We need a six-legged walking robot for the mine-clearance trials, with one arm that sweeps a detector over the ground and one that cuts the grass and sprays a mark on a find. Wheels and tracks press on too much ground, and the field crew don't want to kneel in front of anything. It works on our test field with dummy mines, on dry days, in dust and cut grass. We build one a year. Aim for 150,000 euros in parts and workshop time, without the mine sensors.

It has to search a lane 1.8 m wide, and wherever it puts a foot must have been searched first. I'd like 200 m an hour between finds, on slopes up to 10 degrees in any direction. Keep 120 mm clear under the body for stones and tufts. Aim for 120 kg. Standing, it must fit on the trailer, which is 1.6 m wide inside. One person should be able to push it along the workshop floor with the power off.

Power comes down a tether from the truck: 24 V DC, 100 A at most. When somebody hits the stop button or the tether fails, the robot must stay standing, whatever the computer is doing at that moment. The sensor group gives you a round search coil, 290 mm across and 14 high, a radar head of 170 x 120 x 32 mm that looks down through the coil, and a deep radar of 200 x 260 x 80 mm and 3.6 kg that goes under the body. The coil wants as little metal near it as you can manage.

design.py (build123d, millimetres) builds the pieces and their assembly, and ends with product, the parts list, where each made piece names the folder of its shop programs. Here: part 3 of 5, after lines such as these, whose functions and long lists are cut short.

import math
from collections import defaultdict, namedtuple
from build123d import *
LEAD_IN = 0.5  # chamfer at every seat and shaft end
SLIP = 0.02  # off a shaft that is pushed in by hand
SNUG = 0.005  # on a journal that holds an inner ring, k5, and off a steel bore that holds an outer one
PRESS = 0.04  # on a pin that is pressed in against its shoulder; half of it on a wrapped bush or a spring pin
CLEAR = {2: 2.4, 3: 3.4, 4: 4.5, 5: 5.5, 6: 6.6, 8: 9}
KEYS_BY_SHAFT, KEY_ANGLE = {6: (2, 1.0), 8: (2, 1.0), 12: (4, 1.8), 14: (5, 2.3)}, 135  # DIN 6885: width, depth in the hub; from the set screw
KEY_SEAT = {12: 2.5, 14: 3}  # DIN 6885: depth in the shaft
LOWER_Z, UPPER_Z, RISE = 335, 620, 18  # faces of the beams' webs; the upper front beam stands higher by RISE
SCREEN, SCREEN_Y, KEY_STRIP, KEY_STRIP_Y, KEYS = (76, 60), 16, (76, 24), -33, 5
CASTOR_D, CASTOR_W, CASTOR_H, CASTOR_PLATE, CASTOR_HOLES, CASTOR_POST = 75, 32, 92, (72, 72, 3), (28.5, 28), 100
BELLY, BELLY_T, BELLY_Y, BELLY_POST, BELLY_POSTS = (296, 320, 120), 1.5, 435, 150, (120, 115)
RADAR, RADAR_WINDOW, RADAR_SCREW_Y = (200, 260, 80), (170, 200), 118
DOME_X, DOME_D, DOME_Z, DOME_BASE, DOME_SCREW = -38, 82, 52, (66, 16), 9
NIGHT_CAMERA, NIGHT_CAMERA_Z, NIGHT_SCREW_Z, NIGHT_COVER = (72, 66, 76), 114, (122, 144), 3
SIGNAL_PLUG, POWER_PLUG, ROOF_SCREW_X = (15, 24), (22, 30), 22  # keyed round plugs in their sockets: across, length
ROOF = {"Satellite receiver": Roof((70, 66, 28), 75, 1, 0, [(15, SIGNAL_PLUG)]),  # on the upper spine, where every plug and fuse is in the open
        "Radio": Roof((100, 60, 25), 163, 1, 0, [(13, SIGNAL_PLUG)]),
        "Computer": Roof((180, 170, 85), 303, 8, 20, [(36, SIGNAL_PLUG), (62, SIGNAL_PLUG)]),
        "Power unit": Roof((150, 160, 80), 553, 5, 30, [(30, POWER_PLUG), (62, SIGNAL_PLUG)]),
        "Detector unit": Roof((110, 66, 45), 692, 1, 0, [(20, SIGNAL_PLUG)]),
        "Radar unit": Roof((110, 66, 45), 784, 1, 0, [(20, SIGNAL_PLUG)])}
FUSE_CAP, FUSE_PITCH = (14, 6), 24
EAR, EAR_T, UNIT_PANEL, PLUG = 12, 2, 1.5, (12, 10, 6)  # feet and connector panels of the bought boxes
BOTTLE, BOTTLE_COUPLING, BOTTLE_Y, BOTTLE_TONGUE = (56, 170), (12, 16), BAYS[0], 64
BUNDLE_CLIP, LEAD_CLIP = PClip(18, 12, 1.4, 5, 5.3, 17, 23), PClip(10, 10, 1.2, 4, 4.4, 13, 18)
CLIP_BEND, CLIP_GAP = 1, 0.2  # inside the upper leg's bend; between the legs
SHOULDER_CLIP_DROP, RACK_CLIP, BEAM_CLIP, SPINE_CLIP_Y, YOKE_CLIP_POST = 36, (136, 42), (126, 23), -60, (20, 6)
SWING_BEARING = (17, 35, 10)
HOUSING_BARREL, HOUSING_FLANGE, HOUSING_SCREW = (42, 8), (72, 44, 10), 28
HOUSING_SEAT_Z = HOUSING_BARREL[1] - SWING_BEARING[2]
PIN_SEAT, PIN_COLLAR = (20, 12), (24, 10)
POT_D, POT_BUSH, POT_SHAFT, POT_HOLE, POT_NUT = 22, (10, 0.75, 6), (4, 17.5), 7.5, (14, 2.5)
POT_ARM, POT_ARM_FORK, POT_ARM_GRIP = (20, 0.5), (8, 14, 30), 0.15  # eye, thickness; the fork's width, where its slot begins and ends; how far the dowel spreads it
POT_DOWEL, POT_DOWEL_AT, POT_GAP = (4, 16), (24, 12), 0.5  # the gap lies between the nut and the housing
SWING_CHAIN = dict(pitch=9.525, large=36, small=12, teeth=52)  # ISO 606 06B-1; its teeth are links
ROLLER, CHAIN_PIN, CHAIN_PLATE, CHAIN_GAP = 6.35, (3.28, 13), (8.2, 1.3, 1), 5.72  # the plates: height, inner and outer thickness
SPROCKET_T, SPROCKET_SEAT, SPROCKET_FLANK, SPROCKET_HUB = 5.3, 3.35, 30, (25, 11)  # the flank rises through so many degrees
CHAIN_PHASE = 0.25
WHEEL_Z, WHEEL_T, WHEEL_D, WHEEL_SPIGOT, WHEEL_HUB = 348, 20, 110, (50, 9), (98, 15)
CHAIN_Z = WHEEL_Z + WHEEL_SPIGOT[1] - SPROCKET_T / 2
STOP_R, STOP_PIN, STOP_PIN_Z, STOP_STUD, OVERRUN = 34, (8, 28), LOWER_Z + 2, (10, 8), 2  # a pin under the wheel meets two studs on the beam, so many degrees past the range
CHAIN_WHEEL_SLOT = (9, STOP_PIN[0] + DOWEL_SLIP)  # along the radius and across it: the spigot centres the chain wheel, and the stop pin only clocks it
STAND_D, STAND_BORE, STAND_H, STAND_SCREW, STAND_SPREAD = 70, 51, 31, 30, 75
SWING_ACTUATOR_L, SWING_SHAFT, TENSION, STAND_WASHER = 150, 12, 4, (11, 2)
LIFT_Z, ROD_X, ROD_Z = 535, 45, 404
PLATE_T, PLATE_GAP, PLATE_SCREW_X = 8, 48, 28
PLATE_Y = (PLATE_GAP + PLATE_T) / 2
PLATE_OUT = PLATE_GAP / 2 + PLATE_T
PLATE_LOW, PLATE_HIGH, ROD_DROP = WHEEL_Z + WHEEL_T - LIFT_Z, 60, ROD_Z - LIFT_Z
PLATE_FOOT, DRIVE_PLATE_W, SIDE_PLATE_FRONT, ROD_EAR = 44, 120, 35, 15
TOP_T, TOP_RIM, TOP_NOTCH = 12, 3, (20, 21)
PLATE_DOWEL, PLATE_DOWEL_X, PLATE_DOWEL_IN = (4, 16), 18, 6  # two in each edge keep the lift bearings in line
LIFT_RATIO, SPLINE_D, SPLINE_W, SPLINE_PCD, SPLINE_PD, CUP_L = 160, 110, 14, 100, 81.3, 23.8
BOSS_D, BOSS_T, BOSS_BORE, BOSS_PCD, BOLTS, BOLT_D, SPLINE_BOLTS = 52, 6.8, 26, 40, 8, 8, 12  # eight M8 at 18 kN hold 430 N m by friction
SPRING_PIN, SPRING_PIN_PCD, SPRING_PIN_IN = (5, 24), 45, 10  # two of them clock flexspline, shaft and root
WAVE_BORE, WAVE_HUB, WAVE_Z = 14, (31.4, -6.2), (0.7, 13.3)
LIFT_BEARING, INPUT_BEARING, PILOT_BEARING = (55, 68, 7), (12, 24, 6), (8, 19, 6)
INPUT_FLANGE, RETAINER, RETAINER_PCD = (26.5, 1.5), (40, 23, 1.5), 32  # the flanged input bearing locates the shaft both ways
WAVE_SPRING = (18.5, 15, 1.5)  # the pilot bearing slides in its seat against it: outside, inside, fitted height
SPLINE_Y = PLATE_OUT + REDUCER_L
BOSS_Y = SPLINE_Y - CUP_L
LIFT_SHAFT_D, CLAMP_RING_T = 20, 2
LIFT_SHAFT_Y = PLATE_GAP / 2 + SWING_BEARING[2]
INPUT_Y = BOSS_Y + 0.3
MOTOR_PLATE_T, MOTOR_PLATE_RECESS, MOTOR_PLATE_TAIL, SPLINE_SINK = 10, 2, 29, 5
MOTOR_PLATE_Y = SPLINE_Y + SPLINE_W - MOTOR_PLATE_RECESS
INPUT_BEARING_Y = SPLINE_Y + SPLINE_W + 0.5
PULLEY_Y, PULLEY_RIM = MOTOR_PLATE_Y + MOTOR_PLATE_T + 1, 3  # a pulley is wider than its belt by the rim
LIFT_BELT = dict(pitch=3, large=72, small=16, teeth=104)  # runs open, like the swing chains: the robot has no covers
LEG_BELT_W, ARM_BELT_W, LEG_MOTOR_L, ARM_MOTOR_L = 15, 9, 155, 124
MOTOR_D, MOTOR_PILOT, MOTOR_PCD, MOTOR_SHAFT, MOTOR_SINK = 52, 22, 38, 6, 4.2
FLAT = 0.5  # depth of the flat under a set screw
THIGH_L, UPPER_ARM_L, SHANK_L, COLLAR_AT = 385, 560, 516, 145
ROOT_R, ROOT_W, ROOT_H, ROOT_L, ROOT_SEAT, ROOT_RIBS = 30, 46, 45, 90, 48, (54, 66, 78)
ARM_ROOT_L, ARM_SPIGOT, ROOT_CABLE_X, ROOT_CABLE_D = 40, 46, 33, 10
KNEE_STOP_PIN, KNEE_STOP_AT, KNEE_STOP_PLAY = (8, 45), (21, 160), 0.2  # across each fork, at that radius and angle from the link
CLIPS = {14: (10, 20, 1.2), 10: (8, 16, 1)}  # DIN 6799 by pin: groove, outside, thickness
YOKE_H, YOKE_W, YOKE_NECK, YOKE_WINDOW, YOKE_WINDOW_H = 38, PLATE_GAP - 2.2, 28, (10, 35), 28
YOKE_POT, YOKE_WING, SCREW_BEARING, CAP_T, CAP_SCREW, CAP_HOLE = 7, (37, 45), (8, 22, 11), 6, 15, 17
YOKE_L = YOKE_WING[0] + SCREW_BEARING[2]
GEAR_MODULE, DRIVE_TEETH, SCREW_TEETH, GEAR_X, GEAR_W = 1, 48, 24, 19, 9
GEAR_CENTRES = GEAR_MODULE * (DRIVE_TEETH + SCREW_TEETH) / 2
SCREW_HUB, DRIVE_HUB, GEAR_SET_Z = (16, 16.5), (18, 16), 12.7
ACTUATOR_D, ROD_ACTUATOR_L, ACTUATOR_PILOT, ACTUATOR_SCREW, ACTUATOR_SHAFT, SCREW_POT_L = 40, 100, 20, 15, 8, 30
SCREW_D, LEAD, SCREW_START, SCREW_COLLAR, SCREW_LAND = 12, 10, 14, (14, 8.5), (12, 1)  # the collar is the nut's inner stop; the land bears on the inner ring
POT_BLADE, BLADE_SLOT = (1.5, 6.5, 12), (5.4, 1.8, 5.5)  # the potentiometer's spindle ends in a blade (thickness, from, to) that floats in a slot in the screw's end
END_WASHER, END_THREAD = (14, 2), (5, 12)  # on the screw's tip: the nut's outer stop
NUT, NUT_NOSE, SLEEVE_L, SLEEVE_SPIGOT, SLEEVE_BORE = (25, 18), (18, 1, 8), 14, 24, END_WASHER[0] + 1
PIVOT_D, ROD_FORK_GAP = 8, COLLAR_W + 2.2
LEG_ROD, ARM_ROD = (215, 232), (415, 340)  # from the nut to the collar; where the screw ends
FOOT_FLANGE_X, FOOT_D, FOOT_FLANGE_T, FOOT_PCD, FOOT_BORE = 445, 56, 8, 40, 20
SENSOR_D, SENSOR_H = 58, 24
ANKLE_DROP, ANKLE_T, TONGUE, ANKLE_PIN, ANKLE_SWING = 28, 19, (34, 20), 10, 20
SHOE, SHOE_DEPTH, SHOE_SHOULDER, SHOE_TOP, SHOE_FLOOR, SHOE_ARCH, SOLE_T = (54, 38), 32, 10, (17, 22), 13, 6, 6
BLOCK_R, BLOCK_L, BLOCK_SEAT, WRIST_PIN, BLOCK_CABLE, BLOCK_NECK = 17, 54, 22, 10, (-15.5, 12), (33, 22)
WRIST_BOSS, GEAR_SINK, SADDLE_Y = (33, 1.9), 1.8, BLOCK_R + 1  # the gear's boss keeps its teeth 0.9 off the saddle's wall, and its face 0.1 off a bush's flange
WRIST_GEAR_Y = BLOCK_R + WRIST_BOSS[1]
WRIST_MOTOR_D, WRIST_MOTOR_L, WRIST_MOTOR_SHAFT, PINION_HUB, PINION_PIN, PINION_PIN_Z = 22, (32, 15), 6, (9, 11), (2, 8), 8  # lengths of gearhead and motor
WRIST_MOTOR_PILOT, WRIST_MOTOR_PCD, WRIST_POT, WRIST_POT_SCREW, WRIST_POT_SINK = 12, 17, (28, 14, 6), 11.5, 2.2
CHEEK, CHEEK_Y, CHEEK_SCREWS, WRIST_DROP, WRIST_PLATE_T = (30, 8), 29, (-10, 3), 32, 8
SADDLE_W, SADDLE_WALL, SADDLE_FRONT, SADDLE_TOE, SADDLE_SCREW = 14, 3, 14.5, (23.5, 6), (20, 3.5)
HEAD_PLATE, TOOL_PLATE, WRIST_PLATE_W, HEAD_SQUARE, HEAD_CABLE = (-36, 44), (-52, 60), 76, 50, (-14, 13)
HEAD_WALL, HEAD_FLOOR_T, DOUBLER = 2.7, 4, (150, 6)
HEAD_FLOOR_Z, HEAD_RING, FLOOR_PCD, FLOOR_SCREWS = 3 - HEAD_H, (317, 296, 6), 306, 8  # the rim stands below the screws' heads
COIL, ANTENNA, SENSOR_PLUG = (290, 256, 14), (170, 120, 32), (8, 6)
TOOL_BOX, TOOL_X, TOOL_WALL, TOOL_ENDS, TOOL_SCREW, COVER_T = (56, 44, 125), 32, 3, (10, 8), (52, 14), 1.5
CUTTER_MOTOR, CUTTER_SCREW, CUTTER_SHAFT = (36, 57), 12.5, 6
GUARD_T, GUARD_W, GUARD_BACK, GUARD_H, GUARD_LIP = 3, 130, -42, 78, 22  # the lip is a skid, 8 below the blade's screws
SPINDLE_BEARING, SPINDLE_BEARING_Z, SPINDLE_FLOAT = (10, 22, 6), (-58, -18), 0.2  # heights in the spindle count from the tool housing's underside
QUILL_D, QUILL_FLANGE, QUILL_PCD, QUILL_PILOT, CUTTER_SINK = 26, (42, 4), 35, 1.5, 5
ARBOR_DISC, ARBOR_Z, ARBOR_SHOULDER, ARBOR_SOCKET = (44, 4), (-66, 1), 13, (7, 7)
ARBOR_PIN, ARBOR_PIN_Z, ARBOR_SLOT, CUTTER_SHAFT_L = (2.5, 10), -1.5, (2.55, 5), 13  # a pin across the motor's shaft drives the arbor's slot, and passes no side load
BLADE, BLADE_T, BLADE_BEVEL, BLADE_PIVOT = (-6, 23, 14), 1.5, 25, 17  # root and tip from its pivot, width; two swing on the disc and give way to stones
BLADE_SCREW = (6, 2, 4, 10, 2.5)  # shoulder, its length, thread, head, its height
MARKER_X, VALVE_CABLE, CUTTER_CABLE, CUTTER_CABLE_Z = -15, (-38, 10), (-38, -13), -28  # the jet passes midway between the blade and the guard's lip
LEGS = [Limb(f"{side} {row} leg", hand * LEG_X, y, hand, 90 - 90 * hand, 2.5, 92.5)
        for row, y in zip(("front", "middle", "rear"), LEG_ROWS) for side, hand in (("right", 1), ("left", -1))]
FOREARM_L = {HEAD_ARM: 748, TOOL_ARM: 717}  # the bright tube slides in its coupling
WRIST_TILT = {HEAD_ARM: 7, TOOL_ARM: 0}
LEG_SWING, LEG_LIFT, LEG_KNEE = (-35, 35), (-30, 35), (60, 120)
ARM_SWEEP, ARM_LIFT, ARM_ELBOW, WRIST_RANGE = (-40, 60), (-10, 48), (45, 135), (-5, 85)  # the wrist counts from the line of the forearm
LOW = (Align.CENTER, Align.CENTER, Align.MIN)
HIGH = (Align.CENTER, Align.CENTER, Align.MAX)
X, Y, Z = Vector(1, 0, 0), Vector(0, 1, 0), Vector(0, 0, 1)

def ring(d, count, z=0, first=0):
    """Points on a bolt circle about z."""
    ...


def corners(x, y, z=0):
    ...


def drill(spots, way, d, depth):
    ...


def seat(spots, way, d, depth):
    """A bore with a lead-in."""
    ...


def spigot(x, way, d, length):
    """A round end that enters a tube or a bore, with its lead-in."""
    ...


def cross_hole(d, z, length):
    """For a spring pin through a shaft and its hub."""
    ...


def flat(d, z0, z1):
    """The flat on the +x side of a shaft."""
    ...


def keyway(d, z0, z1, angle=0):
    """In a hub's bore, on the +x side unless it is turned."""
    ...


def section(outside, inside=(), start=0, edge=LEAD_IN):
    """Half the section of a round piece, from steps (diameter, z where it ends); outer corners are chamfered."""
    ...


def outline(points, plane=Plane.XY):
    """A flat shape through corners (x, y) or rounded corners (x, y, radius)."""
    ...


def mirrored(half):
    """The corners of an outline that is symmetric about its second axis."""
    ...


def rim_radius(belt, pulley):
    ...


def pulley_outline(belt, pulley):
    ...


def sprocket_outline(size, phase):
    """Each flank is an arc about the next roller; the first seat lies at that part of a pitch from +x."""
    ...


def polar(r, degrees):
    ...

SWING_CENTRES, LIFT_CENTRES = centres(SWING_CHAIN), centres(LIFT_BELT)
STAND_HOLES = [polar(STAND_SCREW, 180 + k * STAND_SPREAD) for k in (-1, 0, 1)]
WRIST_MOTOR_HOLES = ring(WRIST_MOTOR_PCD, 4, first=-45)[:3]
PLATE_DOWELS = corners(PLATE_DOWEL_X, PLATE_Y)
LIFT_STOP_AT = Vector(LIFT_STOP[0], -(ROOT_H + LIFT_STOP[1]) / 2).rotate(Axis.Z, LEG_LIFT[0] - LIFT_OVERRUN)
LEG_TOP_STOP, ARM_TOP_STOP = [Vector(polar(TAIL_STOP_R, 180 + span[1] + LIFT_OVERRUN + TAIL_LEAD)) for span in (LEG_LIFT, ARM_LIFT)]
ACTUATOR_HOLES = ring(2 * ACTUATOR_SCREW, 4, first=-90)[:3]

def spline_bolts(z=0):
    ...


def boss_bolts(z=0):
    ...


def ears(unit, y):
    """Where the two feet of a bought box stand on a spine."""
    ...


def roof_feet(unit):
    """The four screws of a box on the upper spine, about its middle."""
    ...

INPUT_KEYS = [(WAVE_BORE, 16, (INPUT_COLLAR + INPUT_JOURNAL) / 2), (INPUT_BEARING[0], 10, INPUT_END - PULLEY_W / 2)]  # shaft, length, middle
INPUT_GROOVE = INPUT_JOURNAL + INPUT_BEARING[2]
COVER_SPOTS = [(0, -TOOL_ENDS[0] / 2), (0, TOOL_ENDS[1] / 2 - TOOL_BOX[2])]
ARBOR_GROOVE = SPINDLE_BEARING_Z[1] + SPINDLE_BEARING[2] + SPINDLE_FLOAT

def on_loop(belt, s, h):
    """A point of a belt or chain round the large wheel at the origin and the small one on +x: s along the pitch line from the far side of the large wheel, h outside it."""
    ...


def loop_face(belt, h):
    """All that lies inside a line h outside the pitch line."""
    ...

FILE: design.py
def make_chain():
    """Straight-sided; the inner plates are drawn as one band."""
    height, inner, outer = CHAIN_PLATE
    pins = [on_loop(SWING_CHAIN, (k + CHAIN_PHASE) * SWING_CHAIN["pitch"], 0) for k in range(SWING_CHAIN["teeth"])]
    with BuildPart() as chain:
        for s in (-1, 1):
            with BuildSketch(Plane.XY.offset(s * CHAIN_GAP / 2)):
                add(loop_face(SWING_CHAIN, height / 2))
                add(loop_face(SWING_CHAIN, -height / 2), mode=Mode.SUBTRACT)
            extrude(amount=inner, dir=s * Z)
            with BuildSketch(Plane.XY.offset(s * (CHAIN_GAP / 2 + inner))):
                for a, b in zip(pins[::2], pins[1::2]):
                    SlotCenterPoint((Vector(a) + Vector(b)) / 2, b, height - 1)
            extrude(amount=outer, dir=s * Z)
        with Locations(*pins):
            Cylinder(ROLLER / 2, CHAIN_GAP)
            Cylinder(CHAIN_PIN[0] / 2, CHAIN_PIN[1])
    return chain.part


def make_chain_wheel():
    """Centred on z = 0."""
    low = -SPROCKET_T / 2
    with BuildPart() as wheel:
        extrude(sprocket_outline("large", -CHAIN_PHASE), amount=SPROCKET_T / 2, both=True)
        drill([(0, 0, low)], Z, WHEEL_SPIGOT[0], SPROCKET_T)
        drill(corners(PLATE_SCREW_X, PLATE_Y, low), Z, CLEAR[5], SPROCKET_T)
        with BuildSketch():
            with Locations((STOP_R, 0)):
                SlotOverall(*CHAIN_WHEEL_SLOT)
        extrude(amount=SPROCKET_T / 2, both=True, mode=Mode.SUBTRACT)
    return wheel.part


SPROCKET_SET_Z = -(SPROCKET_T + SPROCKET_HUB[1]) / 2


def make_sprocket():
    """Its teeth are centred on z = 0, and its hub points to -z."""
    d, low = SPROCKET_HUB[0], -SPROCKET_T / 2 - SPROCKET_HUB[1]
    with BuildPart() as sprocket:
        extrude(sprocket_outline("small", CHAIN_PHASE), amount=SPROCKET_T / 2, both=True)
        Cylinder(d / 2, -low, align=HIGH)
        seat([(0, 0, low)], Z, SWING_SHAFT, SPROCKET_T / 2 - low)
        drill([(0, 0, SPROCKET_SET_Z)], X, 4, d / 2)
        keyway(SWING_SHAFT, low, SPROCKET_T / 2, KEY_ANGLE)
    return sprocket.part


def make_pulley(size, belt_width, bore, screw, key_angle, flange=0):
    """Centred on z = 0, with a keyway, and a set screw sunk between the teeth on +x."""
    r, width = rim_radius(LIFT_BELT, size), belt_width + PULLEY_RIM
    with BuildPart() as pulley:
        extrude(pulley_outline(LIFT_BELT, size), amount=width / 2, both=True)
        for s in (-1, 1):
            if flange:
                with Locations((0, 0, s * (width - 1) / 2)):
                    Cylinder(r + flange, 1)
            else:
                revolve(section([(2 * r - 10, s * width / 2 + 3)], [(bore + 10, s * width / 2 + 3)], start=s * width / 2 - 3, edge=0), Axis.Z, mode=Mode.SUBTRACT)
        drill([(0, 0, -width / 2)], Z, bore, width)
        keyway(bore, -width / 2, width / 2, key_angle)
        drill([(0, 0, 0)], X, screw, r)
    return pulley.part


def make_motor_case(steps, pilot, shaft, spots=(), screw=0, depth=0):
    """The mounting face is z = 0; steps (diameter, z) run from the tail up to it."""
    tail, *steps = steps
    with BuildPart() as case:
        revolve(section([*steps, (pilot, 2)], [(0, -20.5), (shaft + 0.1, 2)], start=tail, edge=0), Axis.Z)
        if spots:
            drill(spots, -Z, screw, depth)
        with Locations((0, 0, tail)):
            Box(min(14, steps[0][0] - 4), 8, 4, align=HIGH)  # keyed plug
    return case.part


def make_motor_shaft(d, length, flat_from=None, pin=None):
    with BuildPart() as shaft:
        revolve(section([(d, length)], start=-20, edge=0.3), Axis.Z)
        if flat_from:
            flat(d, flat_from, length)
        if pin:
            cross_hole(*pin, d)
    return shaft.part


def make_keyed_shaft(d, length, start):
    """Sold with its parallel key."""
    width, depth = KEYS_BY_SHAFT[d]
    with BuildPart() as shaft:
        add(make_motor_shaft(d, length, start))
        with Locations(Location((0, 0, start), KEY_ANGLE)):
            Box(d / 2 + depth - 0.2, width - 2 * SLIP, length - start - 1, align=(Align.MIN, Align.CENTER, Align.MIN))
    return shaft.part


def make_swing_actuator():
    return make_motor_case([-SWING_ACTUATOR_L, (40, -132), (52, -46), (60, -10), (STAND_D, 0)], STAND_BORE - 0.05, SWING_SHAFT, STAND_HOLES, 5, 10)


def make_lift_motor(length):
    """From the tail: encoder, brake, motor."""
    return make_motor_case([-length, (34, 14 - length), (44, 44 - length), (MOTOR_D, 0)], MOTOR_PILOT - SLIP, MOTOR_SHAFT, ring(MOTOR_PCD, 4), 4, 9)


def make_lift_motor_shaft(belt_width):
    return make_keyed_shaft(MOTOR_SHAFT, PULLEY_Y + belt_width + PULLEY_RIM - MOTOR_PLATE_Y, 12)


def make_rod_actuator():
    return make_motor_case([-ROD_ACTUATOR_L, (28, -86), (32, -26), (ACTUATOR_D, 0)], ACTUATOR_PILOT - SLIP, ACTUATOR_SHAFT, ACTUATOR_HOLES, 4, 9)


PINION_AT = SADDLE_WALL + WRIST_GEAR_Y - SADDLE_Y


def make_wrist_motor():
    """From the tail: flat motor, gearhead."""
    return make_motor_case([-sum(WRIST_MOTOR_L), (WRIST_MOTOR_D - 0.4, -WRIST_MOTOR_L[0]), (WRIST_MOTOR_D, 0)], WRIST_MOTOR_PILOT - SLIP, WRIST_MOTOR_SHAFT, WRIST_MOTOR_HOLES, 2, 4.5)


def make_cutter_motor():
    return make_motor_case([-CUTTER_MOTOR[1], (CUTTER_MOTOR[0], 0)], 13 - SLIP, CUTTER_SHAFT, ring(2 * CUTTER_SCREW, 2), 3, 8)


def make_pot(length):
    """Its threaded bush stands on z = 0."""
    with BuildPart() as pot:
        revolve(section([(POT_D, 0), (POT_BUSH[0], POT_BUSH[2])], [(0, -8.5), (POT_SHAFT[0] + 0.1, POT_BUSH[2])], start=-length, edge=0), Axis.Z)
    return pot.part


def make_pot_shaft():
    with BuildPart() as shaft:
        revolve(section([(POT_SHAFT[0] + PRESS, POT_SHAFT[1])], start=-8, edge=0.3), Axis.Z)
    return shaft.part


def make_bladed_pot_shaft():
    t, start, end = POT_BLADE
    with BuildPart() as shaft:
        revolve(section([(POT_SHAFT[0], end)], start=-8, edge=0.3), Axis.Z)
        with Locations(*[(0, s * (t + POT_SHAFT[0]) / 2, start) for s in (-1, 1)]):
            Box(POT_SHAFT[0], POT_SHAFT[0], end, align=LOW, mode=Mode.SUBTRACT)
    return shaft.part


WRIST_POT_HOLES = ring(2 * WRIST_POT_SCREW, 2)


def make_wrist_pot():
    """A flat ring round the wrist pin; z = 0 is screwed to a cheek."""
    outside, hub, t = WRIST_POT
    with BuildPart() as pot:
        revolve(section([(outside, t)], [(hub + 0.1, t)]), Axis.Z)
        drill(WRIST_POT_HOLES, Z, 2, t)
    return pot.part


def make_wrist_pot_hub():
    with BuildPart() as hub:
        revolve(section([(WRIST_POT[1], WRIST_POT[2])], [(WRIST_PIN - SLIP - PRESS, WRIST_POT[2])], start=1.5), Axis.Z)
    return hub.part


def make_circular_spline():
    """z = 0 seats in the housing. The fine teeth are drawn as smooth faces."""
    with BuildPart() as spline:
        revolve(section([(SPLINE_D, SPLINE_W)], [(SPLINE_PD + 0.2, SPLINE_W)], edge=0.8), Axis.Z)
        drill(spline_bolts(), Z, CLEAR[5], SPLINE_W)
    return spline.part


def make_flexspline():
    r, low, top = SPLINE_PD / 2 - 0.3, -CUP_L, SPLINE_W - 0.5
    with BuildPart() as cup:
        revolve(outline([(BOSS_BORE / 2, low), (BOSS_D / 2, low), (BOSS_D / 2, low + 0.5), (r - 4, low + 0.5), (r - 0.5, low + 4), (r - 0.5, -1), (r, 0), (r, top), (r - 1.5, top),
                         (r - 1.5, low + 4.5), (r - 4.5, low + 1.5), (BOSS_D / 2, low + 1.5), (BOSS_D / 2, low + BOSS_T), (BOSS_BORE / 2, low + BOSS_T)], Plane.XZ), Axis.Z)
        drill(boss_bolts(low), Z, CLEAR[BOLT_D], BOSS_T)
        drill(ring(SPRING_PIN_PCD, 2, low), Z, SPRING_PIN[0], BOSS_T)
    return cup.part


WAVE_SET_Z = (WAVE_HUB[1] + WAVE_Z[0]) / 2


def make_wave_generator():
    """Its hub points into the cup."""
    with BuildPart() as plug:
        revolve(section([(WAVE_HUB[0], WAVE_Z[0]), (SPLINE_PD - 4, WAVE_Z[1])], [(WAVE_BORE, WAVE_Z[1])], start=WAVE_HUB[1]), Axis.Z)
        revolve(section([(71, WAVE_Z[1])], [(62, WAVE_Z[1])], start=WAVE_Z[1] - 2, edge=0), Axis.Z, mode=Mode.SUBTRACT)
        keyway(WAVE_BORE, WAVE_HUB[1], WAVE_Z[1], 90)
        drill([(0, 0, WAVE_SET_Z)], X, 4, WAVE_HUB[0] / 2)
    return plug.part


def make_ball_screw(end, collar=SCREW_COLLAR[1]):
    """z counts from the yoke's pivot; the ball thread is drawn at its outside diameter."""
    with BuildPart() as screw:
        revolve(section([(SCREW_BEARING[0], YOKE_WING[0]), (SCREW_BEARING[0] + SNUG, YOKE_L), (SCREW_LAND[0], YOKE_L + SCREW_LAND[1]),
                         (SCREW_COLLAR[0], YOKE_L + collar), (SCREW_D, end)], start=SCREW_START, edge=0.3), Axis.Z)
        flat(SCREW_BEARING[0], GEAR_X + GEAR_SET_Z - 3, GEAR_X + GEAR_SET_Z + 3)
        with BuildSketch(Plane.XY.offset(SCREW_START)):
            SlotOverall(*BLADE_SLOT[:2])
        extrude(amount=BLADE_SLOT[2], mode=Mode.SUBTRACT)
        drill([(0, 0, end)], -Z, *END_THREAD)
    return screw.part


def make_ball_nut():
    end = NUT[1] + NUT_NOSE[2]
    with BuildPart() as nut:
        revolve(section([NUT, (NUT_NOSE[0], end)], [(SCREW_D + 0.1, end)], edge=0.3), Axis.Z)
    return nut.part


def make_force_sensor():
    with BuildPart() as sensor:
        revolve(section([(FOOT_BORE - SLIP, 0), (SENSOR_D, SENSOR_H), (FOOT_BORE - SLIP, SENSOR_H + 1.5)], start=-1.5), Axis.Z)
        drill(ring(FOOT_PCD, 4, 0, 45), Z, 4, 10)
        drill(ring(FOOT_PCD, 4, SENSOR_H, 45), -Z, 4, 10)
        with Locations(Plane((0, 0, SENSOR_H / 2), z_dir=X)):
            Cylinder(4, SENSOR_D / 2 + 5, align=LOW)  # cable socket
    return sensor.part


def make_unit(size, fins=0, plugs=(), screw=4):
    """A bought box that stands on z = 0 by two feet, with a connector panel at each end or a row of plugs on top."""
    length, width, height = size
    with BuildPart() as unit:
        with BuildSketch():
            RectangleRounded(length, width, 3)
        extrude(amount=height)
        Box(length + 2 * EAR, 20, EAR_T, align=LOW)
        drill([(x, 0, 0) for x in ears(size, 0)], Z, CLEAR[screw], EAR_T)
        if plugs:
            with Locations(*[(*at, height) for at in plugs]):
                Box(*PLUG, align=LOW)
        else:
            with Locations((0, 0, 7)):
                Box(length + 2 * UNIT_PANEL, width - 10, height - 11, align=LOW)
        if fins:
            with Locations((0, -24 * bool(plugs), height)):
                with GridLocations(length / (fins + 1), 1, fins, 1):
                    Box(length / (2 * fins + 2), width, 10, align=HIGH, mode=Mode.SUBTRACT)
    return unit.part


def sockets(unit):
    """Row by row from the bottom, each from the front: where a box's sockets lie along y and up, and their plugs."""
    return [((k - (unit.columns - 1) / 2) * unit.pitch, z, size) for z, size in unit.rows for k in range(unit.columns)]


def make_roof_unit(name, fins=0, fuses=0):
    """A bought box that stands on z = 0 by a foot at each end, with its plugs in both sides."""
    unit = ROOF[name]
    width, length, height = unit.size
    with BuildPart() as box:
        with BuildSketch():
            RectangleRounded(width, length, 3)
        extrude(amount=height)
        Box(2 * ROOF_SCREW_X + EAR, length + 2 * EAR, EAR_T, align=LOW)
        drill(roof_feet(unit), Z, CLEAR[4], EAR_T)
        for y, z, (d, out) in sockets(unit):
            with Locations(Plane((0, y, z), z_dir=X)):
                Cylinder(d / 2, width + 2 * out)
        with Locations((0, 0, height)):
            if fins:
                with GridLocations(width / (fins + 1), 1, fins, 1):
                    Box(width / (2 * fins + 2), length, 10, align=HIGH, mode=Mode.SUBTRACT)
            if fuses:
                with GridLocations(FUSE_PITCH, FUSE_PITCH, fuses, fuses):
                    Cylinder(FUSE_CAP[0] / 2, FUSE_CAP[1], align=LOW)
    return box.part


def make_radar():
    with BuildPart() as radar:
        with BuildSketch():
            RectangleRounded(*RADAR[:2], 8)
        extrude(amount=RADAR[2])
        with BuildSketch():
            RectangleRounded(RADAR_WINDOW[0] - 2, RADAR_WINDOW[1] - 2, 9)
        extrude(amount=-BELLY_T)
        drill([(0, s * RADAR_SCREW_Y, 0) for s in (-1, 1)], Z, 5, 12)
    return radar.part


def make_bottle():
    d, h = BOTTLE
    with BuildPart() as bottle:
        revolve(outline([(0, 0), (d / 2, 0, 3), (d / 2, h - 40, 20), (10, h - 22), (10, h - 14), (14, h - 14), (14, h), (0, h)], Plane.XZ), Axis.Z)
        spigot((0, 0, h), Z, *BOTTLE_COUPLING)
    return bottle.part


CASTOR_AXLE = CASTOR_D / 2 - CASTOR_H


def make_castor_bracket():
    """The plate's top is z = 0; the wheel turns about x."""
    with BuildPart() as bracket:
        with BuildSketch():
            RectangleRounded(*CASTOR_PLATE[:2], 6)
        extrude(amount=-CASTOR_PLATE[2])
        drill(corners(*CASTOR_HOLES), -Z, CLEAR[5], CASTOR_PLATE[2])
        for s in (-1, 1):
            extrude(outline(mirrored([(9, CASTOR_AXLE - 10, 7), (20, -1)]), Plane.YZ.offset(s * (CASTOR_W / 2 + 3.5))), amount=1.5, both=True)
        with Locations(Plane((0, 0, CASTOR_AXLE), z_dir=X)):
            Cylinder(4, CASTOR_W + 18)
    return bracket.part


def make_castor_wheel():
    with BuildPart() as wheel:
        with Locations(Plane((0, 0, CASTOR_AXLE), z_dir=X)):
            Cylinder(CASTOR_D / 2, CASTOR_W)
            fillet(wheel.edges().filter_by(GeomType.CIRCLE), 6)
            Cylinder(26, CASTOR_W, mode=Mode.SUBTRACT)
            Cylinder(26, CASTOR_W - 10)
            Cylinder(9, CASTOR_W + 3.6)
            Cylinder(4.05, CASTOR_W + 4, mode=Mode.SUBTRACT)
    return wheel.part


def dome_face():
    """The outline of the dome camera's window, seen from the front."""
    with BuildSketch(Plane.XZ.offset(25)) as face:
        with Locations((0, DOME_Z)):
            Circle(32)
            with Locations((0, -20)):
                Rectangle(DOME_D, 20, align=(Align.CENTER, Align.MAX), mode=Mode.SUBTRACT)
    return face.sketch


def make_dome_camera():
    with BuildPart() as camera:
        revolve(section([(DOME_BASE[0] - 6, 7), (DOME_BASE[0], DOME_BASE[1]), (40, DOME_Z)], edge=1.5), Axis.Z)
        with Locations((0, 0, DOME_Z)):
            Sphere(DOME_D / 2)
        extrude(dome_face(), amount=DOME_D, dir=-Y, mode=Mode.SUBTRACT)
        drill(ring(2 * DOME_SCREW, 2), Z, 4, 9)
    return camera.part


def make_dome_window():
    with BuildPart() as window:
        extrude(dome_face(), amount=12, dir=-Y)
        with Locations((0, 0, DOME_Z)):
            Sphere(DOME_D / 2 - 0.5, mode=Mode.INTERSECT)
        seat([(0, -37, DOME_Z)], Y, 24, 3)
    return window.part


def make_night_camera():
    """The face that is screwed to the mast is x = 0."""
    w, depth, h = NIGHT_CAMERA
    with BuildPart() as camera:
        Box(w, depth, h, align=(Align.MIN, Align.CENTER, Align.MIN))
        chamfer(camera.edges(), 1.5)
        drill([(0, 0, z - NIGHT_CAMERA_Z) for z in NIGHT_SCREW_Z], X, 4, 9)
        with BuildSketch(Plane.XZ.offset(depth / 2)):  # the seam round the front cover
            with Locations((w / 2, h / 2)):
                Rectangle(w - 2 * NIGHT_COVER + 2, h - 2 * NIGHT_COVER + 2)
                Rectangle(w - 2 * NIGHT_COVER, h - 2 * NIGHT_COVER, mode=Mode.SUBTRACT)
        extrude(amount=-1, mode=Mode.SUBTRACT)
        with Locations(Plane((w - 13, -depth / 2, 13), z_dir=-Y)):
            Cylinder(4, 2, align=LOW)  # pilot lamp
    return camera.part


def make_screen():
    """z = 0 is bonded behind the housing's face."""
    with BuildPart() as screen:
        Box(SCREEN[0] + 4, SCREEN[1] + 4, 8, align=HIGH)
        with BuildSketch():
            RectangleRounded(SCREEN[0] - 1, SCREEN[1] - 1, 2.5)
        extrude(amount=1)
    return screen.part


def make_key_strip():
    with BuildPart() as strip:
        Box(KEY_STRIP[0] + 4, KEY_STRIP[1] + 4, 4, align=HIGH)
        with BuildSketch():
            RectangleRounded(KEY_STRIP[0] - 2, KEY_STRIP[1] - 2, 2)
        extrude(amount=2)
        with GridLocations(14, 1, KEYS, 1):
            Box(10, 12, 4, align=LOW)
    return strip.part


def make_panel_part(d, front, behind):
    """A socket or button with a threaded neck; z = 0 is the panel's face, and front lists the steps before it."""
    with BuildPart() as part:
        revolve(section([(d - 2, -12), (d, 0), *front], start=-behind, edge=0.8), Axis.Z)
    return part.part


COIL_PLUG_X = -(COIL[0] + COIL[1]) / 4


def make_search_coil():
    outside, inside, h = COIL
    with BuildPart() as coil:
        revolve(section([(outside, h)], [(inside, h)], edge=3), Axis.Z)
        spigot((COIL_PLUG_X, 0, h), Z, *SENSOR_PLUG)
    return coil.part


def make_head_antenna():
    with BuildPart() as antenna:
        with BuildSketch():
            RectangleRounded(*ANTENNA[:2], 10)
        extrude(amount=ANTENNA[2])
        spigot((HEAD_CABLE[0], 0, ANTENNA[2]), Z, *SENSOR_PLUG)
    return antenna.part


def make_marker_gun():
    """Hangs by its threaded inlet from z = 0: solenoid, valve, union, nozzle."""
    with BuildPart() as gun:
        revolve(section([(6, -86), (18, -78), (16, -56), (20, 0), (POT_BUSH[0], WRIST_PLATE_T)], [(2, WRIST_PLATE_T)], start=-140, edge=0), Axis.Z)
    return gun.part


# Where every copy lies, what it moves with, and how it goes in

places, bodies = defaultdict(list), defaultdict(list, frame=[])
joins, joints, couples, loops, stops, drives, tools, groups = [], [], [], [], [], [], [], []
frames = {}  # by body: the frame in which its cables are laid
TO_X, FROM_X, TO_Y, FROM_Y, DOWN = Rot(0, 90, 0), Rot(0, -90, 0), Rot(-90, 0, 0), Rot(90, 0, 0), Rot(180, 0, 0)  # turn a piece's z that way


def point(place, at=(0, 0, 0)):
    return [round(v, 4) for v in (place * Pos(at)).position]


def direction(place, way=Z):
    return [round(v, 6) for v in (place * Pos(way)).position - place.position]


def put(piece, place, body):
    places[piece].append(place)
    copy = f"{piece}-{len(places[piece])}"
    bodies[body].append(copy)
    return copy


class Bench:
    """A group that is built aside, step by step. Unless told otherwise a piece comes from its own +z."""

    def __init__(self, name, body):
        self.name, self.body, self.steps = name, body, []

    def step(self, copies, place=None, travel=0, way=Z, **how):
        self.steps.append({"put": copies, **({"from": direction(place, way), "travel": travel} if travel else {}), **how})
        return copies

    def fit(self, piece, place, travel=0, way=Z, to=None, join="press", body=None, **how):
        copy, = self.step([put(piece, place, body or self.body)], place, travel, way, **how)
        if to:
            joins.append([copy, to, join])
        return copy

    def screws(self, piece, place, spots=((0, 0, 0),), turn=Location(), body=None):
        length = int(piece.rpartition("x")[2])
        return self.step([put(piece, place * Pos(p) * turn, body or self.body) for p in spots], place * turn, length + 6)

    def dowels(self, size, place, spots, into, turn=Location()):
        """Pressed into the pieces named."""
        pins = self.step([put(f"Dowel {size[0]}x{size[1]}", place * Pos(p) * turn, self.body) for p in spots], place * turn, size[1] + 2)
        joins.extend([pin, piece, "press"] for pin in pins for piece in into)
        return pins

    def clip(self, clip, place, length):
        """A P-clip under its screw."""
        self.fit(f"P-clip {clip.d}", place * Pos(-clip.reach, 0), 10)
        self.screws(f"Button screw M{clip.screw}x{length}", place, [(0, 0, 2 * clip.t + CLIP_GAP)])

    def unit(self, fixed, moving, place, body, travel=0, way=Z, spin=Location()):
        """The two parts of a bought unit; the moving one belongs to that body."""
        return self.step([put(fixed, place, self.body), put(moving, place * spin, body)], place, travel, way)

    def bearing(self, size, place, housing, shaft_body, way=Z, travel=14):
        outer, inner = self.unit(f"Bearing {size} outer", f"Bearing {size} inner", place, shaft_body, travel, way)
        joins.append([outer, housing, "press"])
        return inner

    def take(self, other, place=None, travel=0, way=Z, **how):
        groups.append({"group": other.name, "steps": other.steps})
        self.step(["@" + other.name], place, travel, way, **how)


def facing(at, z, x):
    return Location(Plane(at, x_dir=x, z_dir=z))


def hinge(name, on, moves, place, axis=Z, span=None, **more):
    joints.append({"name": name, "type": "hinge", "on": on, "moves": moves, "at": point(place), "axis": direction(place, axis),
                   **({"range": [round(v, 2) for v in span]} if span else {}), **more})


def from_pose(span, pose):
    return [end - pose for end in span]


def link_length(limb):
    return THIGH_L if limb in LEGS else UPPER_ARM_L


def rod_vector(limb, knee, lift=None):
    """From the yoke's pivot to the collar, in the limb's plane, at that included angle."""
    upper = math.radians(lift or limb.lift)
    lower = upper + math.radians(knee - 180)
    return Vector(link_length(limb) * math.cos(upper) + COLLAR_AT * math.cos(lower) - ROD_X, link_length(limb) * math.sin(upper) + COLLAR_AT * math.sin(lower) - ROD_DROP)


def lay_frames(limb):
    """x runs along each link. The hand turns a left limb's drives over, so that both sides share their pieces."""
    rod, flip = rod_vector(limb, limb.knee), Rot(90 - 90 * limb.hand, 0, 0)
    shoulder = Pos(limb.x, limb.y, 0) * Rot(0, 0, limb.heading)
    upper = shoulder * Pos(0, 0, LIFT_Z) * Rot(0, -limb.lift, 0)
    lower = upper * Pos(link_length(limb), 0, 0) * Rot(0, 180 - limb.knee, 0)
    yoke = shoulder * Pos(ROD_X, 0, ROD_Z) * Rot(0, -math.degrees(math.atan2(rod.Y, rod.X)), 0) * flip
    length, tilt = FOREARM_L.get(limb, SHANK_L), WRIST_TILT.get(limb, 0)
    end = lower * Pos(length, 0, 0) * Rot(0, limb.lift + limb.knee - 180 - tilt, 0)
    for link, place in dict(shoulder=shoulder, upper=upper, lower=lower, yoke=yoke, rod=yoke * Pos(rod.length, 0, 0), end=end).items():
        frames[f"{limb.name} {link}"] = place


def links(limb):
    """The names of a limb's bodies, and their frames."""
    names = [f"{limb.name} {link}" for link in ("shoulder", "upper", "lower", "yoke", "rod", "end")]
    return names, [frames[name] for name in names]


POT_FACE = HOUSING_FLANGE[2] + POT_GAP + POT_NUT[1] + POT_ARM[1]


def screw_housing(bench, name, place, shaft_body, shaft=None):
    """A pivot housing; returns its bearing's inner ring. Given a shaft, a potentiometer is pushed into that, turned to its zero, and clamped to its arm by its nut."""
    group = Bench(name, bench.body)
    housing = group.fit("Pivot housing", place)
    inner = group.bearing("6003", place * Pos(0, 0, HOUSING_SEAT_Z), housing, shaft_body)
    pins = group.dowels(POT_DOWEL, place, [(*POT_DOWEL_AT, -POT_DOWEL[1] - LEAD_IN)], [housing], DOWN) if shaft else []
    bench.take(group, place, 30, -Z)
    bench.screws("Cap screw M5x16", place, [(s * HOUSING_SCREW, 0, -HOUSING_FLANGE[2]) for s in (-1, 1)], DOWN)
    if shaft:
        pot, face = Bench(f"{name} potentiometer", bench.body), place * Pos(0, 0, -POT_FACE) * Rot(0, 0, math.degrees(math.atan2(*POT_DOWEL_AT[::-1])))
        _, spindle = pot.unit("Potentiometer", "Potentiometer shaft", face, shaft_body)
        arm = pot.fit("Potentiometer arm", face, 20)
        pot.fit("Potentiometer nut", face * Pos(0, 0, POT_ARM[1]), 20)
        bench.take(pot, place, 22, -Z)
        joins.extend([[spindle, shaft, "press"], [inner, shaft, "press"], [arm, *pins, "clamp"]])
    return inner


def set_screw(bench, size, place, z, shaft_d, turn=0, body=None):
    """Its tip bears on the flat of a shaft along z."""
    length = int(size.rpartition("x")[2])
    bench.fit(f"Set screw {size}", place * Rot(0, 0, turn) * Pos(shaft_d / 2 - FLAT + length, 0, z) * TO_X, 32 if shaft_d > 10 else 14, body=body)


def cross_pin(bench, piece, size, place, through, body):
    """A spring pin along x, pressed through the pieces named."""
    pin = bench.fit(piece, place * Pos(size[1] / 2, 0, 0) * TO_X, size[1] + 3, body=body)
    joins.extend([pin, copy, "press"] for copy in through)


def input_key(bench, axis, d, length, middle, body):
    width = KEYS_BY_SHAFT[d][0]
    bench.fit(f"Key {width}x{length}", axis * facing((0, d / 2 - KEY_SEAT[d], INPUT_Y + middle), Y, Z), 8, body=body)


def build_upper_link(limb):
    (_, body, *_), (_, upper, *_) = links(limb)
    bench, leg = Bench(f"{limb.name} link", body), limb in LEGS
    root = bench.fit("Thigh root" if leg else "Arm root", upper * Rot(90 - 90 * limb.hand, 0, 0))
    tube = bench.fit("Thigh tube" if leg else "Upper arm tube", upper * Pos(ROOT_SEAT if leg else ARM_ROOT_L, 0, 0) * TO_X, 60, to=root, join="glue")
    knee, (x, z, _) = upper * Pos(link_length(limb), 0, 0), polar(*KNEE_STOP_AT)
    fork = bench.fit("Knee fork" if leg else "Elbow fork", knee, 50, X, tube, "glue")
    bench.dowels(KNEE_STOP_PIN, knee, [(x, -KNEE_STOP_PIN[1] / 2, z)], [fork], FROM_Y)
    return bench, root

def build_lift_drive(bench, limb, root):
    (body, link, *_), (shoulder, upper, *_) = links(limb)
    name, wave, rotor = limb.name, f"{limb.name} wave generator", f"{limb.name} lift rotor"
    outward = Rot(90 * limb.hand, 0, 0)
    axis = shoulder * Pos(0, 0, LIFT_Z) * outward * Rot(0, 0, -90 * limb.hand)  # z toward the reducer, x down to the motor
    output, motor = upper * outward, axis * Pos(LIFT_CENTRES, 0, 0)
    leg = limb in LEGS
    kind = str if leg else lambda piece: "Arm " + piece.lower()  # the arms have a shorter motor and a narrower belt

    case = Bench(f"{name} reducer housing", body)
    housing = case.fit("Reducer housing", axis * Pos(0, 0, PLATE_OUT))
    main = case.bearing("6711", axis * Pos(0, 0, PLATE_GAP / 2), housing, link, -Z)
    bench.take(case, axis, 20)

    spindle = Bench(f"{name} lift spindle", link)
    shaft = spindle.fit("Lift shaft", output * Pos(0, 0, -LIFT_SHAFT_Y))
    spindle.fit("Wave spring", output * Pos(0, 0, INPUT_Y - WAVE_SPRING[2]), 12)
    bench.take(spindle, axis, 100)
    joins.append([main, shaft, "press"])
    screw_housing(bench, f"{name} lift pivot", axis * Pos(0, 0, -PLATE_OUT), link, shaft)

    cup = bench.fit("Flexspline", output * Pos(0, 0, SPLINE_Y), 45, body=link)
    for spot in ring(SPRING_PIN_PCD, 2, BOSS_Y + BOSS_T - 0.5):
        bench.fit("Spring pin", output * Pos(spot), 45, to=root, body=link)
    bench.fit("Clamp ring", output * Pos(0, 0, BOSS_Y + BOSS_T), 40, body=link)
    bench.screws("Cap screw M8x35", output, boss_bolts(BOSS_Y + BOSS_T + CLAMP_RING_T), body=link)
    bench.fit("Circular spline", axis * Pos(0, 0, SPLINE_Y), 20)

    plug = Bench(f"{name} wave plug", wave)
    spine = plug.fit("Input shaft", axis * Pos(0, 0, INPUT_Y))
    _, pilot = plug.step([put("Bearing 698 outer", axis * Pos(0, 0, INPUT_Y), link), put("Bearing 698 inner", axis * Pos(0, 0, INPUT_Y), wave)], axis, 14, -Z)
    input_key(plug, axis, *INPUT_KEYS[0], wave)
    generator = plug.fit("Wave generator", axis * Pos(0, 0, SPLINE_Y), 50)
    set_screw(plug, "M4x8", axis, SPLINE_Y + WAVE_SET_Z, WAVE_BORE)

    cover = Bench(f"{name} motor plate", body)
    lid = cover.fit("Motor plate", axis * Pos(0, 0, MOTOR_PLATE_Y))
    front = cover.bearing("6901", axis * Pos(0, 0, INPUT_BEARING_Y), lid, wave)
    cover.fit("Bearing retainer", axis * Pos(0, 0, INPUT_BEARING_Y + INPUT_BEARING[2]), 8)
    cover.screws("Button screw M3x6", axis, ring(RETAINER_PCD, 3, MOTOR_PLATE_Y + MOTOR_PLATE_T))
    plug.take(cover, axis, 30)  # pressed on by the inner ring, with the shaft's end on the anvil
    joins.extend([[pilot, spine, "press"], [front, spine, "press"]])
    plug.fit("Circlip 12", axis * Pos(0, 0, INPUT_Y + INPUT_GROOVE), 18)
    bench.take(plug, axis, 45)
    bench.screws("Cap screw M5x50", axis, spline_bolts(MOTOR_PLATE_Y + MOTOR_PLATE_T - SPLINE_SINK))
    input_key(bench, axis, *INPUT_KEYS[1], wave)
    engine = bench.unit(kind("Lift motor"), kind("Lift motor shaft"), motor * Pos(0, 0, MOTOR_PLATE_Y), rotor, LEG_MOTOR_L + 10, -Z)

    middle = PULLEY_Y + ((LEG_BELT_W if leg else ARM_BELT_W) + PULLEY_RIM) / 2
    large = bench.fit(kind("Reducer pulley"), axis * Pos(0, 0, middle), 22, body=wave)
    set_screw(bench, "M4x8", axis, middle, INPUT_BEARING[0], body=wave)
    small = bench.fit(kind("Motor pulley"), motor * Pos(0, 0, middle), 22, body=rotor)
    set_screw(bench, "M3x3", motor, middle, MOTOR_SHAFT, body=rotor)
    belt = bench.fit(kind("Lift belt"), axis * Pos(0, 0, middle), in_place="wound")
    bench.screws("Cap screw M4x12", motor, ring(MOTOR_PCD, 4, MOTOR_PLATE_Y + MOTOR_PLATE_T - MOTOR_SINK))  # with the belt drawn taut

    hinge(f"{name} lift", body, link, upper, -Y, from_pose(LEG_LIFT if leg else ARM_LIFT, limb.lift), after={f"{name} rod": 0})
    hinge(wave, body, wave, axis, limb.hand * Z)
    hinge(rotor, body, rotor, motor, limb.hand * Z)
    couples.append({"follows": wave, "drive": f"{name} lift", "ratio": -LIFT_RATIO, "between": [generator, cup], "unit": True})
    couples.append({"follows": rotor, "drive": wave, "between": [small, large], "belt": belt})
    # Leg: 0.64 N m x 4.5 x 160 x 0.7 is 322, held to the reducer's greatest mean torque; the belt then passes 0.56 of the 1.2 N m that it bears.
    drives.append({"joint": f"{name} lift", "by": engine, "rated": 280 if leg else 215, "peak": 372, "speed": 25, "brake": True})


def build_push_rod(limb):
    (carrier, _, lower, body, rod, _), (_, _, _, yoke, fork, _) = links(limb)
    name, leg = limb.name, limb in LEGS
    screw_body, drive_body = f"{name} screw", f"{name} rod actuator"
    along = yoke * TO_X
    spin = Rot(0, 0, -90 + 180 / SCREW_TEETH)  # a gap of the screw's gear faces a tooth of the drive gear
    nut_x = -(LEG_ROD if leg else ARM_ROD)[0]

    bench = Bench(f"{name} push rod", body)
    frame = bench.fit("Yoke", yoke)
    small = bench.fit("Screw gear", along * spin * Pos(0, 0, GEAR_X), body=screw_body, path=[direction(yoke, X * -3), direction(yoke, Y * -40)])
    inner = bench.bearing("30.8", along * Pos(0, 0, YOKE_WING[0]), frame, screw_body)
    bench.fit("Yoke cap", along * Pos(0, 0, YOKE_L), 10)
    bench.screws("Button screw M4x12", along, [(s * CAP_SCREW, 0, YOKE_L + CAP_T) for s in (-1, 1)])
    bench.fit("Lock nut M8x1", along * spin * Pos(0, 0, GEAR_X - 4), 30, -X, body=screw_body)
    screw, nut = bench.step([put("Knee screw" if leg else "Elbow screw", along * spin, screw_body), put("Knee nut" if leg else "Elbow nut", fork * Pos(nut_x, 0, 0) * TO_X, rod)], along, 45)
    joins.append([inner, screw, "press"])
    tip = along * spin * Pos(0, 0, (LEG_ROD if leg else ARM_ROD)[1])
    bench.fit("End washer", tip, 8, body=screw_body)
    bench.screws("Button screw M5x12", tip, [(0, 0, END_WASHER[1])], body=screw_body)
    set_screw(bench, "M4x4", along * spin, GEAR_X + GEAR_SET_Z, SCREW_BEARING[0], body=screw_body)
    bench.fit("Potentiometer nut", along * Pos(0, 0, YOKE_WINDOW[0]), 34, -Y)  # clamps the potentiometer once that is turned to its zero
    bench.unit("Screw potentiometer", "Screw potentiometer shaft", along * Pos(0, 0, YOKE_POT), screw_body, 45, -Z, spin)

    wheel = yoke * Pos(GEAR_X, GEAR_CENTRES, 0) * TO_X * Rot(0, 0, 90)
    large = bench.fit("Drive gear", wheel * Rot(0, 0, 45 - KEY_ANGLE), 50, Y, body=drive_body)
    face = yoke * Pos(YOKE_WING[1], GEAR_CENTRES, 0) * FROM_X * Rot(0, 0, 90)
    engine = bench.unit("Rod actuator", "Rod actuator shaft", face, drive_body, 32, -Z, Rot(0, 0, -45))
    bench.screws("Cap screw M4x14", face, [(x, y, YOKE_WING[1] - YOKE_WING[0]) for x, y, _ in ACTUATOR_HOLES])
    set_screw(bench, "M4x5", wheel, GEAR_SET_Z, ACTUATOR_SHAFT, 45, drive_body)
    post = yoke * facing((sum(YOKE_WING) / 2, GEAR_CENTRES + ACTUATOR_D / 2, LEAD_CLIP.reach), Y, Z)
    bench.fit("Clip post", post, 12)
    bench.clip(LEAD_CLIP, post * Pos(0, 0, YOKE_CLIP_POST[0]), 8)

    link = Bench(f"{name} rod link", rod)
    sleeve = link.fit("Nut sleeve", fork * Pos(nut_x + NUT[1], 0, 0) * TO_X)
    tube = link.fit("Knee rod tube" if leg else "Elbow rod tube", fork * Pos(nut_x + NUT[1] + SLEEVE_L, 0, 0) * TO_X, 30, to=sleeve, join="glue")
    clevis = link.fit("Rod fork", fork, 30, X, tube, "glue")
    for s in (-1, 1):
        link.fit("Fork bush", fork * Pos(0, s * ROD_FORK_GAP / 2, 0) * Rot(90 * s, 0, 0), 8, to=clevis)
    bench.take(link, yoke, 180, X)

    length = rod_vector(limb, limb.knee).length
    stroke = [round(rod_vector(limb, angle).length - length, 1) for angle in (LEG_KNEE if leg else ARM_ELBOW)]
    hinge(f"{name} yoke", carrier, body, yoke, Y)
    joints.append({"name": f"{name} rod", "type": "slide", "on": body, "moves": rod, "at": point(fork, (nut_x, 0, 0)), "axis": direction(yoke, X), "range": stroke,
                   "after": {f"{name} lift": 0}})
    hinge(screw_body, body, screw_body, along * Pos(0, 0, YOKE_L))
    hinge(drive_body, body, drive_body, wheel)
    loops.append({"between": [rod, lower], "at": point(fork), "axis": direction(fork, Y)})
    couples.append({"follows": screw_body, "drive": f"{name} rod", "ratio": -360 / LEAD, "between": [screw, nut], "unit": True})
    couples.append({"follows": drive_body, "drive": screw_body, "ratio": -SCREW_TEETH / DRIVE_TEETH, "between": [large, small]})
    # 3.5 N m (8.3 at the peak), halved by the gears, on a lead of 10. The gear bears that up to 2000 rpm, or 13 mm/s, which a foot on the ground doesn't exceed;
    # the full speed, 7500 of its 8500 rpm, is for a limb in the air. The arms' amplifiers allow less.
    # With the knee on a stop, the lift's peak puts 2.75 kN into the braked rod; an arm's buckles at 3.5 kN at its longest
    drives.append({"joint": f"{name} rod", "by": engine, "rated": 970, "peak": 2300 if leg else 1200, "speed": 50, "brake": True})
    return bench


def build_shoulder(limb):
    """Returns the group, its chain wheel and its two pins."""
    (body, *_), (shoulder, upper, _, yoke, *_) = links(limb)
    bench, top = Bench(f"{limb.name} shoulder", body), LIFT_Z + PLATE_HIGH
    wheel = bench.fit("Swing wheel", shoulder * Pos(0, 0, WHEEL_Z))
    low_pin = bench.fit("Swing pin", shoulder * Pos(0, 0, WHEEL_Z - PIN_COLLAR[1] - SWING_BEARING[2]), 16, -Z, wheel)
    chain_wheel = bench.fit("Chain wheel", shoulder * Pos(0, 0, CHAIN_Z) * (Location() if limb in LEGS else DOWN), 14, -Z if limb in LEGS else Z)  # turned over on the arms, to meet the rollers
    bench.dowels(STOP_PIN, shoulder, [(STOP_R, 0, STOP_PIN_Z)], [wheel], DOWN)
    proud = PLATE_DOWEL[1] - PLATE_DOWEL_IN
    bench.dowels(PLATE_DOWEL, shoulder * Pos(0, 0, WHEEL_Z + WHEEL_T + PLATE_DOWEL_IN), PLATE_DOWELS, [wheel])
    for piece, side in (("Drive plate", -limb.hand), ("Side plate", limb.hand)):
        plate = bench.fit(piece, shoulder * Pos(0, side * PLATE_Y, LIFT_Z) * FROM_Y, 20, Y)
        bench.fit("Yoke bush", shoulder * Pos(ROD_X, side * PLATE_GAP / 2, ROD_Z) * Rot(90 * side, 0, 0), 12, to=plate)
        bench.screws("Cap screw M5x30", shoulder, [(s * PLATE_SCREW_X, side * PLATE_Y, CHAIN_Z - SPROCKET_T / 2) for s in (-1, 1)], DOWN)
        if piece == "Drive plate":  # the lift's stops; an arm meets the ground before the lower end of its range
            heads = (LEG_TOP_STOP, LIFT_STOP_AT) if limb in LEGS else (ARM_TOP_STOP,)
            bench.screws("Cap screw M8x10", shoulder, [(at.X, side * PLATE_GAP / 2, LIFT_Z + at.Y) for at in heads], Rot(90 * side, 0, 0))
    lid = bench.fit("Top plate", shoulder * Pos(0, 0, top), 20)
    bench.dowels(PLATE_DOWEL, shoulder * Pos(0, 0, top + proud), PLATE_DOWELS, [lid])
    bench.screws("Cap screw M5x25", shoulder, corners(PLATE_SCREW_X, PLATE_Y, top + TOP_T))
    pin_top = top + TOP_T + PIN_COLLAR[1] + SWING_BEARING[2] + (0 if limb in LEGS else RISE)
    high_pin = bench.fit("Swing pin" if limb in LEGS else "Long swing pin", shoulder * Pos(0, 0, pin_top) * DOWN, 16, -Z, lid)
    link, root = build_upper_link(limb)
    bench.take(link, path=[direction(upper, X * 10), direction(shoulder, X * 130)])  # the tail passes over its stop
    build_lift_drive(bench, limb, root)
    bench.clip(BUNDLE_CLIP, shoulder * facing((-PLATE_FOOT, limb.hand * PLATE_Y, LIFT_Z - SHOULDER_CLIP_DROP), -X, limb.hand * Y), 12)
    bench.take(build_push_rod(limb), yoke, 60, X)
    for s in (-1, 1):
        bench.fit("Yoke screw", yoke * Pos(0, s * YOKE_W / 2, 0) * Rot(-90 * s, 0, 0), 26, body=f"{limb.name} yoke")
    return bench, chain_wheel, low_pin, high_pin


def pinned(bench, piece, place, grip, d, body=None, length=None):
    """A headed pin from +y of that place, and its E-clip."""
    head = place * Pos(0, grip / 2, 0) * FROM_Y
    pin = bench.fit(piece, head, (length or grip) + 10, -Z, body=body)
    bench.fit(f"E-clip {CLIPS[d][0]}", head * Pos(0, 0, grip + 0.15) * Rot(0, 0, 180), 16, -X, body=body)
    return pin


def build_foot(limb):
    (_, _, body, _, _, shoe_body), (_, _, lower, _, _, end) = links(limb)
    upward = lower * FROM_X * Rot(0, 0, 180)  # z up the shank, x toward the body
    bench, face = Bench(f"{limb.name} foot", body), upward * Pos(0, 0, -FOOT_FLANGE_X)
    flange = bench.fit("Foot flange", face)
    bench.fit("Sleeve grommet", face * Pos(FOOT_D / 2, 0, FOOT_FLANGE_T / 2) * TO_X, 22, to=flange)
    bench.fit("Force sensor", face * Pos(0, 0, -SENSOR_H), 10, -Z)
    bench.screws("Cap screw M4x16", face, ring(FOOT_PCD, 4, FOOT_FLANGE_T, 45))
    pivot = upward * Pos(0, 0, -SHANK_L)
    ankle = bench.fit("Ankle", pivot, 10, -Z)
    bench.screws("Cap screw M4x16", pivot, ring(FOOT_PCD, 4, ANKLE_DROP + ANKLE_T - FOOT_FLANGE_T, 45), DOWN)
    bench.fit("Ankle bush", pivot * FROM_Y * Pos(0, 0, -TONGUE[1] / 2), 40, to=ankle)
    shoe = bench.fit("Shoe", end, 50, -Z, body=shoe_body)
    bench.fit("Sole", end * Pos(0, 0, -SHOE_DEPTH - SOLE_T), 10, -Z, shoe, "glue", shoe_body)
    pinned(bench, "Ankle pin", end, SHOE[1], ANKLE_PIN, shoe_body)
    span = from_pose((-ANKLE_SWING, ANKLE_SWING), 90 - limb.lift - limb.knee)
    # the ground turns the shoe; it has room for its whole range once the foot is lifted
    hinge(f"{limb.name} ankle", body, shoe_body, end, -Y, span, holds_by="load", after={f"{limb.name} lift": 10})
    stops.extend({"joint": f"{limb.name} ankle", "at": round(angle, 2), "between": [shoe, ankle]} for angle in span)
    return bench, flange


def build_head(bench, floor):
    """Under the wrist plate, whose underside is floor."""
    shell = bench.fit("Head shell", floor, 20, -Z)
    bench.fit("Head doubler", floor * Pos(0, 0, -HEAD_WALL - DOUBLER[1]), 80, -Z, shell, "glue")
    bench.screws("Cap screw M5x16", floor, corners(HEAD_SQUARE / 2, HEAD_SQUARE / 2, -HEAD_WALL - DOUBLER[1]), DOWN)
    sensors, base = Bench("head sensors", bench.body), floor * Pos(0, 0, HEAD_FLOOR_Z)
    bench.fit("Head ring", base * Pos(0, 0, HEAD_FLOOR_T), 20, -Z, shell, "glue")
    sheet = sensors.fit("Head floor", base)
    for piece in ("Search coil", "Head antenna"):
        sensors.fit(piece, base * Pos(0, 0, HEAD_FLOOR_T), 20, to=sheet, join="glue")
    bench.take(sensors, floor, 55, -Z)
    bench.step([put("Floor screw", base * Pos(p) * DOWN, bench.body) for p in ring(FLOOR_PCD, FLOOR_SCREWS)], base, 16, -Z)
    tools.append({"on": sheet, "at": point(base), "payload_kg": 0.5})


def build_tool(bench, floor):
    top = floor * Pos(TOOL_X, 0, 0)
    foot, spindle = top * Pos(0, 0, -TOOL_BOX[2]), "cutter"
    box = bench.fit("Tool housing", top, 20, -Z)
    bench.screws("Cap screw M4x16", floor, [(TOOL_SCREW[0], s * TOOL_SCREW[1], WRIST_PLATE_T) for s in (-1, 1)])
    bench.fit("Cutter grommet", top * Pos(-TOOL_BOX[0] / 2, CUTTER_CABLE[1], CUTTER_CABLE_Z) * FROM_X, 9, to=box)
    face = foot * Pos(0, 0, TOOL_ENDS[1]) * DOWN
    motor = Bench("cutter motor", bench.body)
    engine = motor.unit("Cutter motor", "Cutter motor shaft", face, spindle)
    cross_pin(motor, "Arbor pin", ARBOR_PIN, foot * Pos(0, 0, ARBOR_PIN_Z), engine[1:], spindle)
    bench.take(motor, path=[direction(top, Z * (CUTTER_SHAFT_L + 2)), direction(top, Y * 60)])
    bench.screws("Cap screw M3x8", foot, ring(2 * CUTTER_SCREW, 2, CUTTER_SINK), DOWN)
    bench.fit("Cutter guard", floor * Pos(0, 0, -TOOL_BOX[2]), 30, -Z)
    bench.fit("Tool cover", top * Pos(0, TOOL_BOX[1] / 2 + COVER_T, 0) * FROM_Y, 10, -Z)
    bench.screws("Button screw M3x6", top, [(x, TOOL_BOX[1] / 2 + COVER_T, z) for x, z in COVER_SPOTS], TO_Y)

    cartridge, tip = Bench("cutter spindle", bench.body), foot * Pos(0, 0, ARBOR_Z[0])
    quill = cartridge.fit("Cutter quill", foot)
    lower = cartridge.bearing("6900", foot * Pos(0, 0, SPINDLE_BEARING_Z[0]), quill, spindle, -Z)
    cartridge.bearing("6900", foot * Pos(0, 0, SPINDLE_BEARING_Z[1]), quill, spindle, travel=24)
    cartridge.fit("Cutter arbor", foot, 66, -Z, lower, body=spindle)
    cartridge.fit("Circlip 10", foot * Pos(0, 0, ARBOR_GROOVE), 18, body=spindle)
    bench.take(cartridge, foot, 20, -Z)
    bench.step([put("Cap screw M3x12", foot * Pos(p) * DOWN, bench.body) for p in ring(QUILL_PCD, 4, -GUARD_T - QUILL_FLANGE[1], 45)], foot, GUARD_H + 6, -Z)
    for k in (1, 2):
        pivot, blade = tip * Rot(0, 0, 180 * k) * Pos(BLADE_PIVOT, 0, 0), f"cutter blade {k}"
        bench.fit("Cutter blade", pivot * Pos(0, 0, -(BLADE_SCREW[1] + BLADE_T) / 2), 8, -Z, body=blade)
        bench.fit("Blade screw", pivot * DOWN, 10, body=spindle)
        hinge(blade, spindle, blade, pivot, holds_by="load")  # at full speed each is drawn outward with 70 N
    hinge("cutter", bench.body, spindle, face, -Z)
    drives.append({"joint": "cutter", "by": engine, "rated": 0.047, "peak": 0.2, "speed": 48000})  # 34 m/s at the blades' tips
    tools.append({"on": box, "at": point(tip), "payload_kg": 0.5})
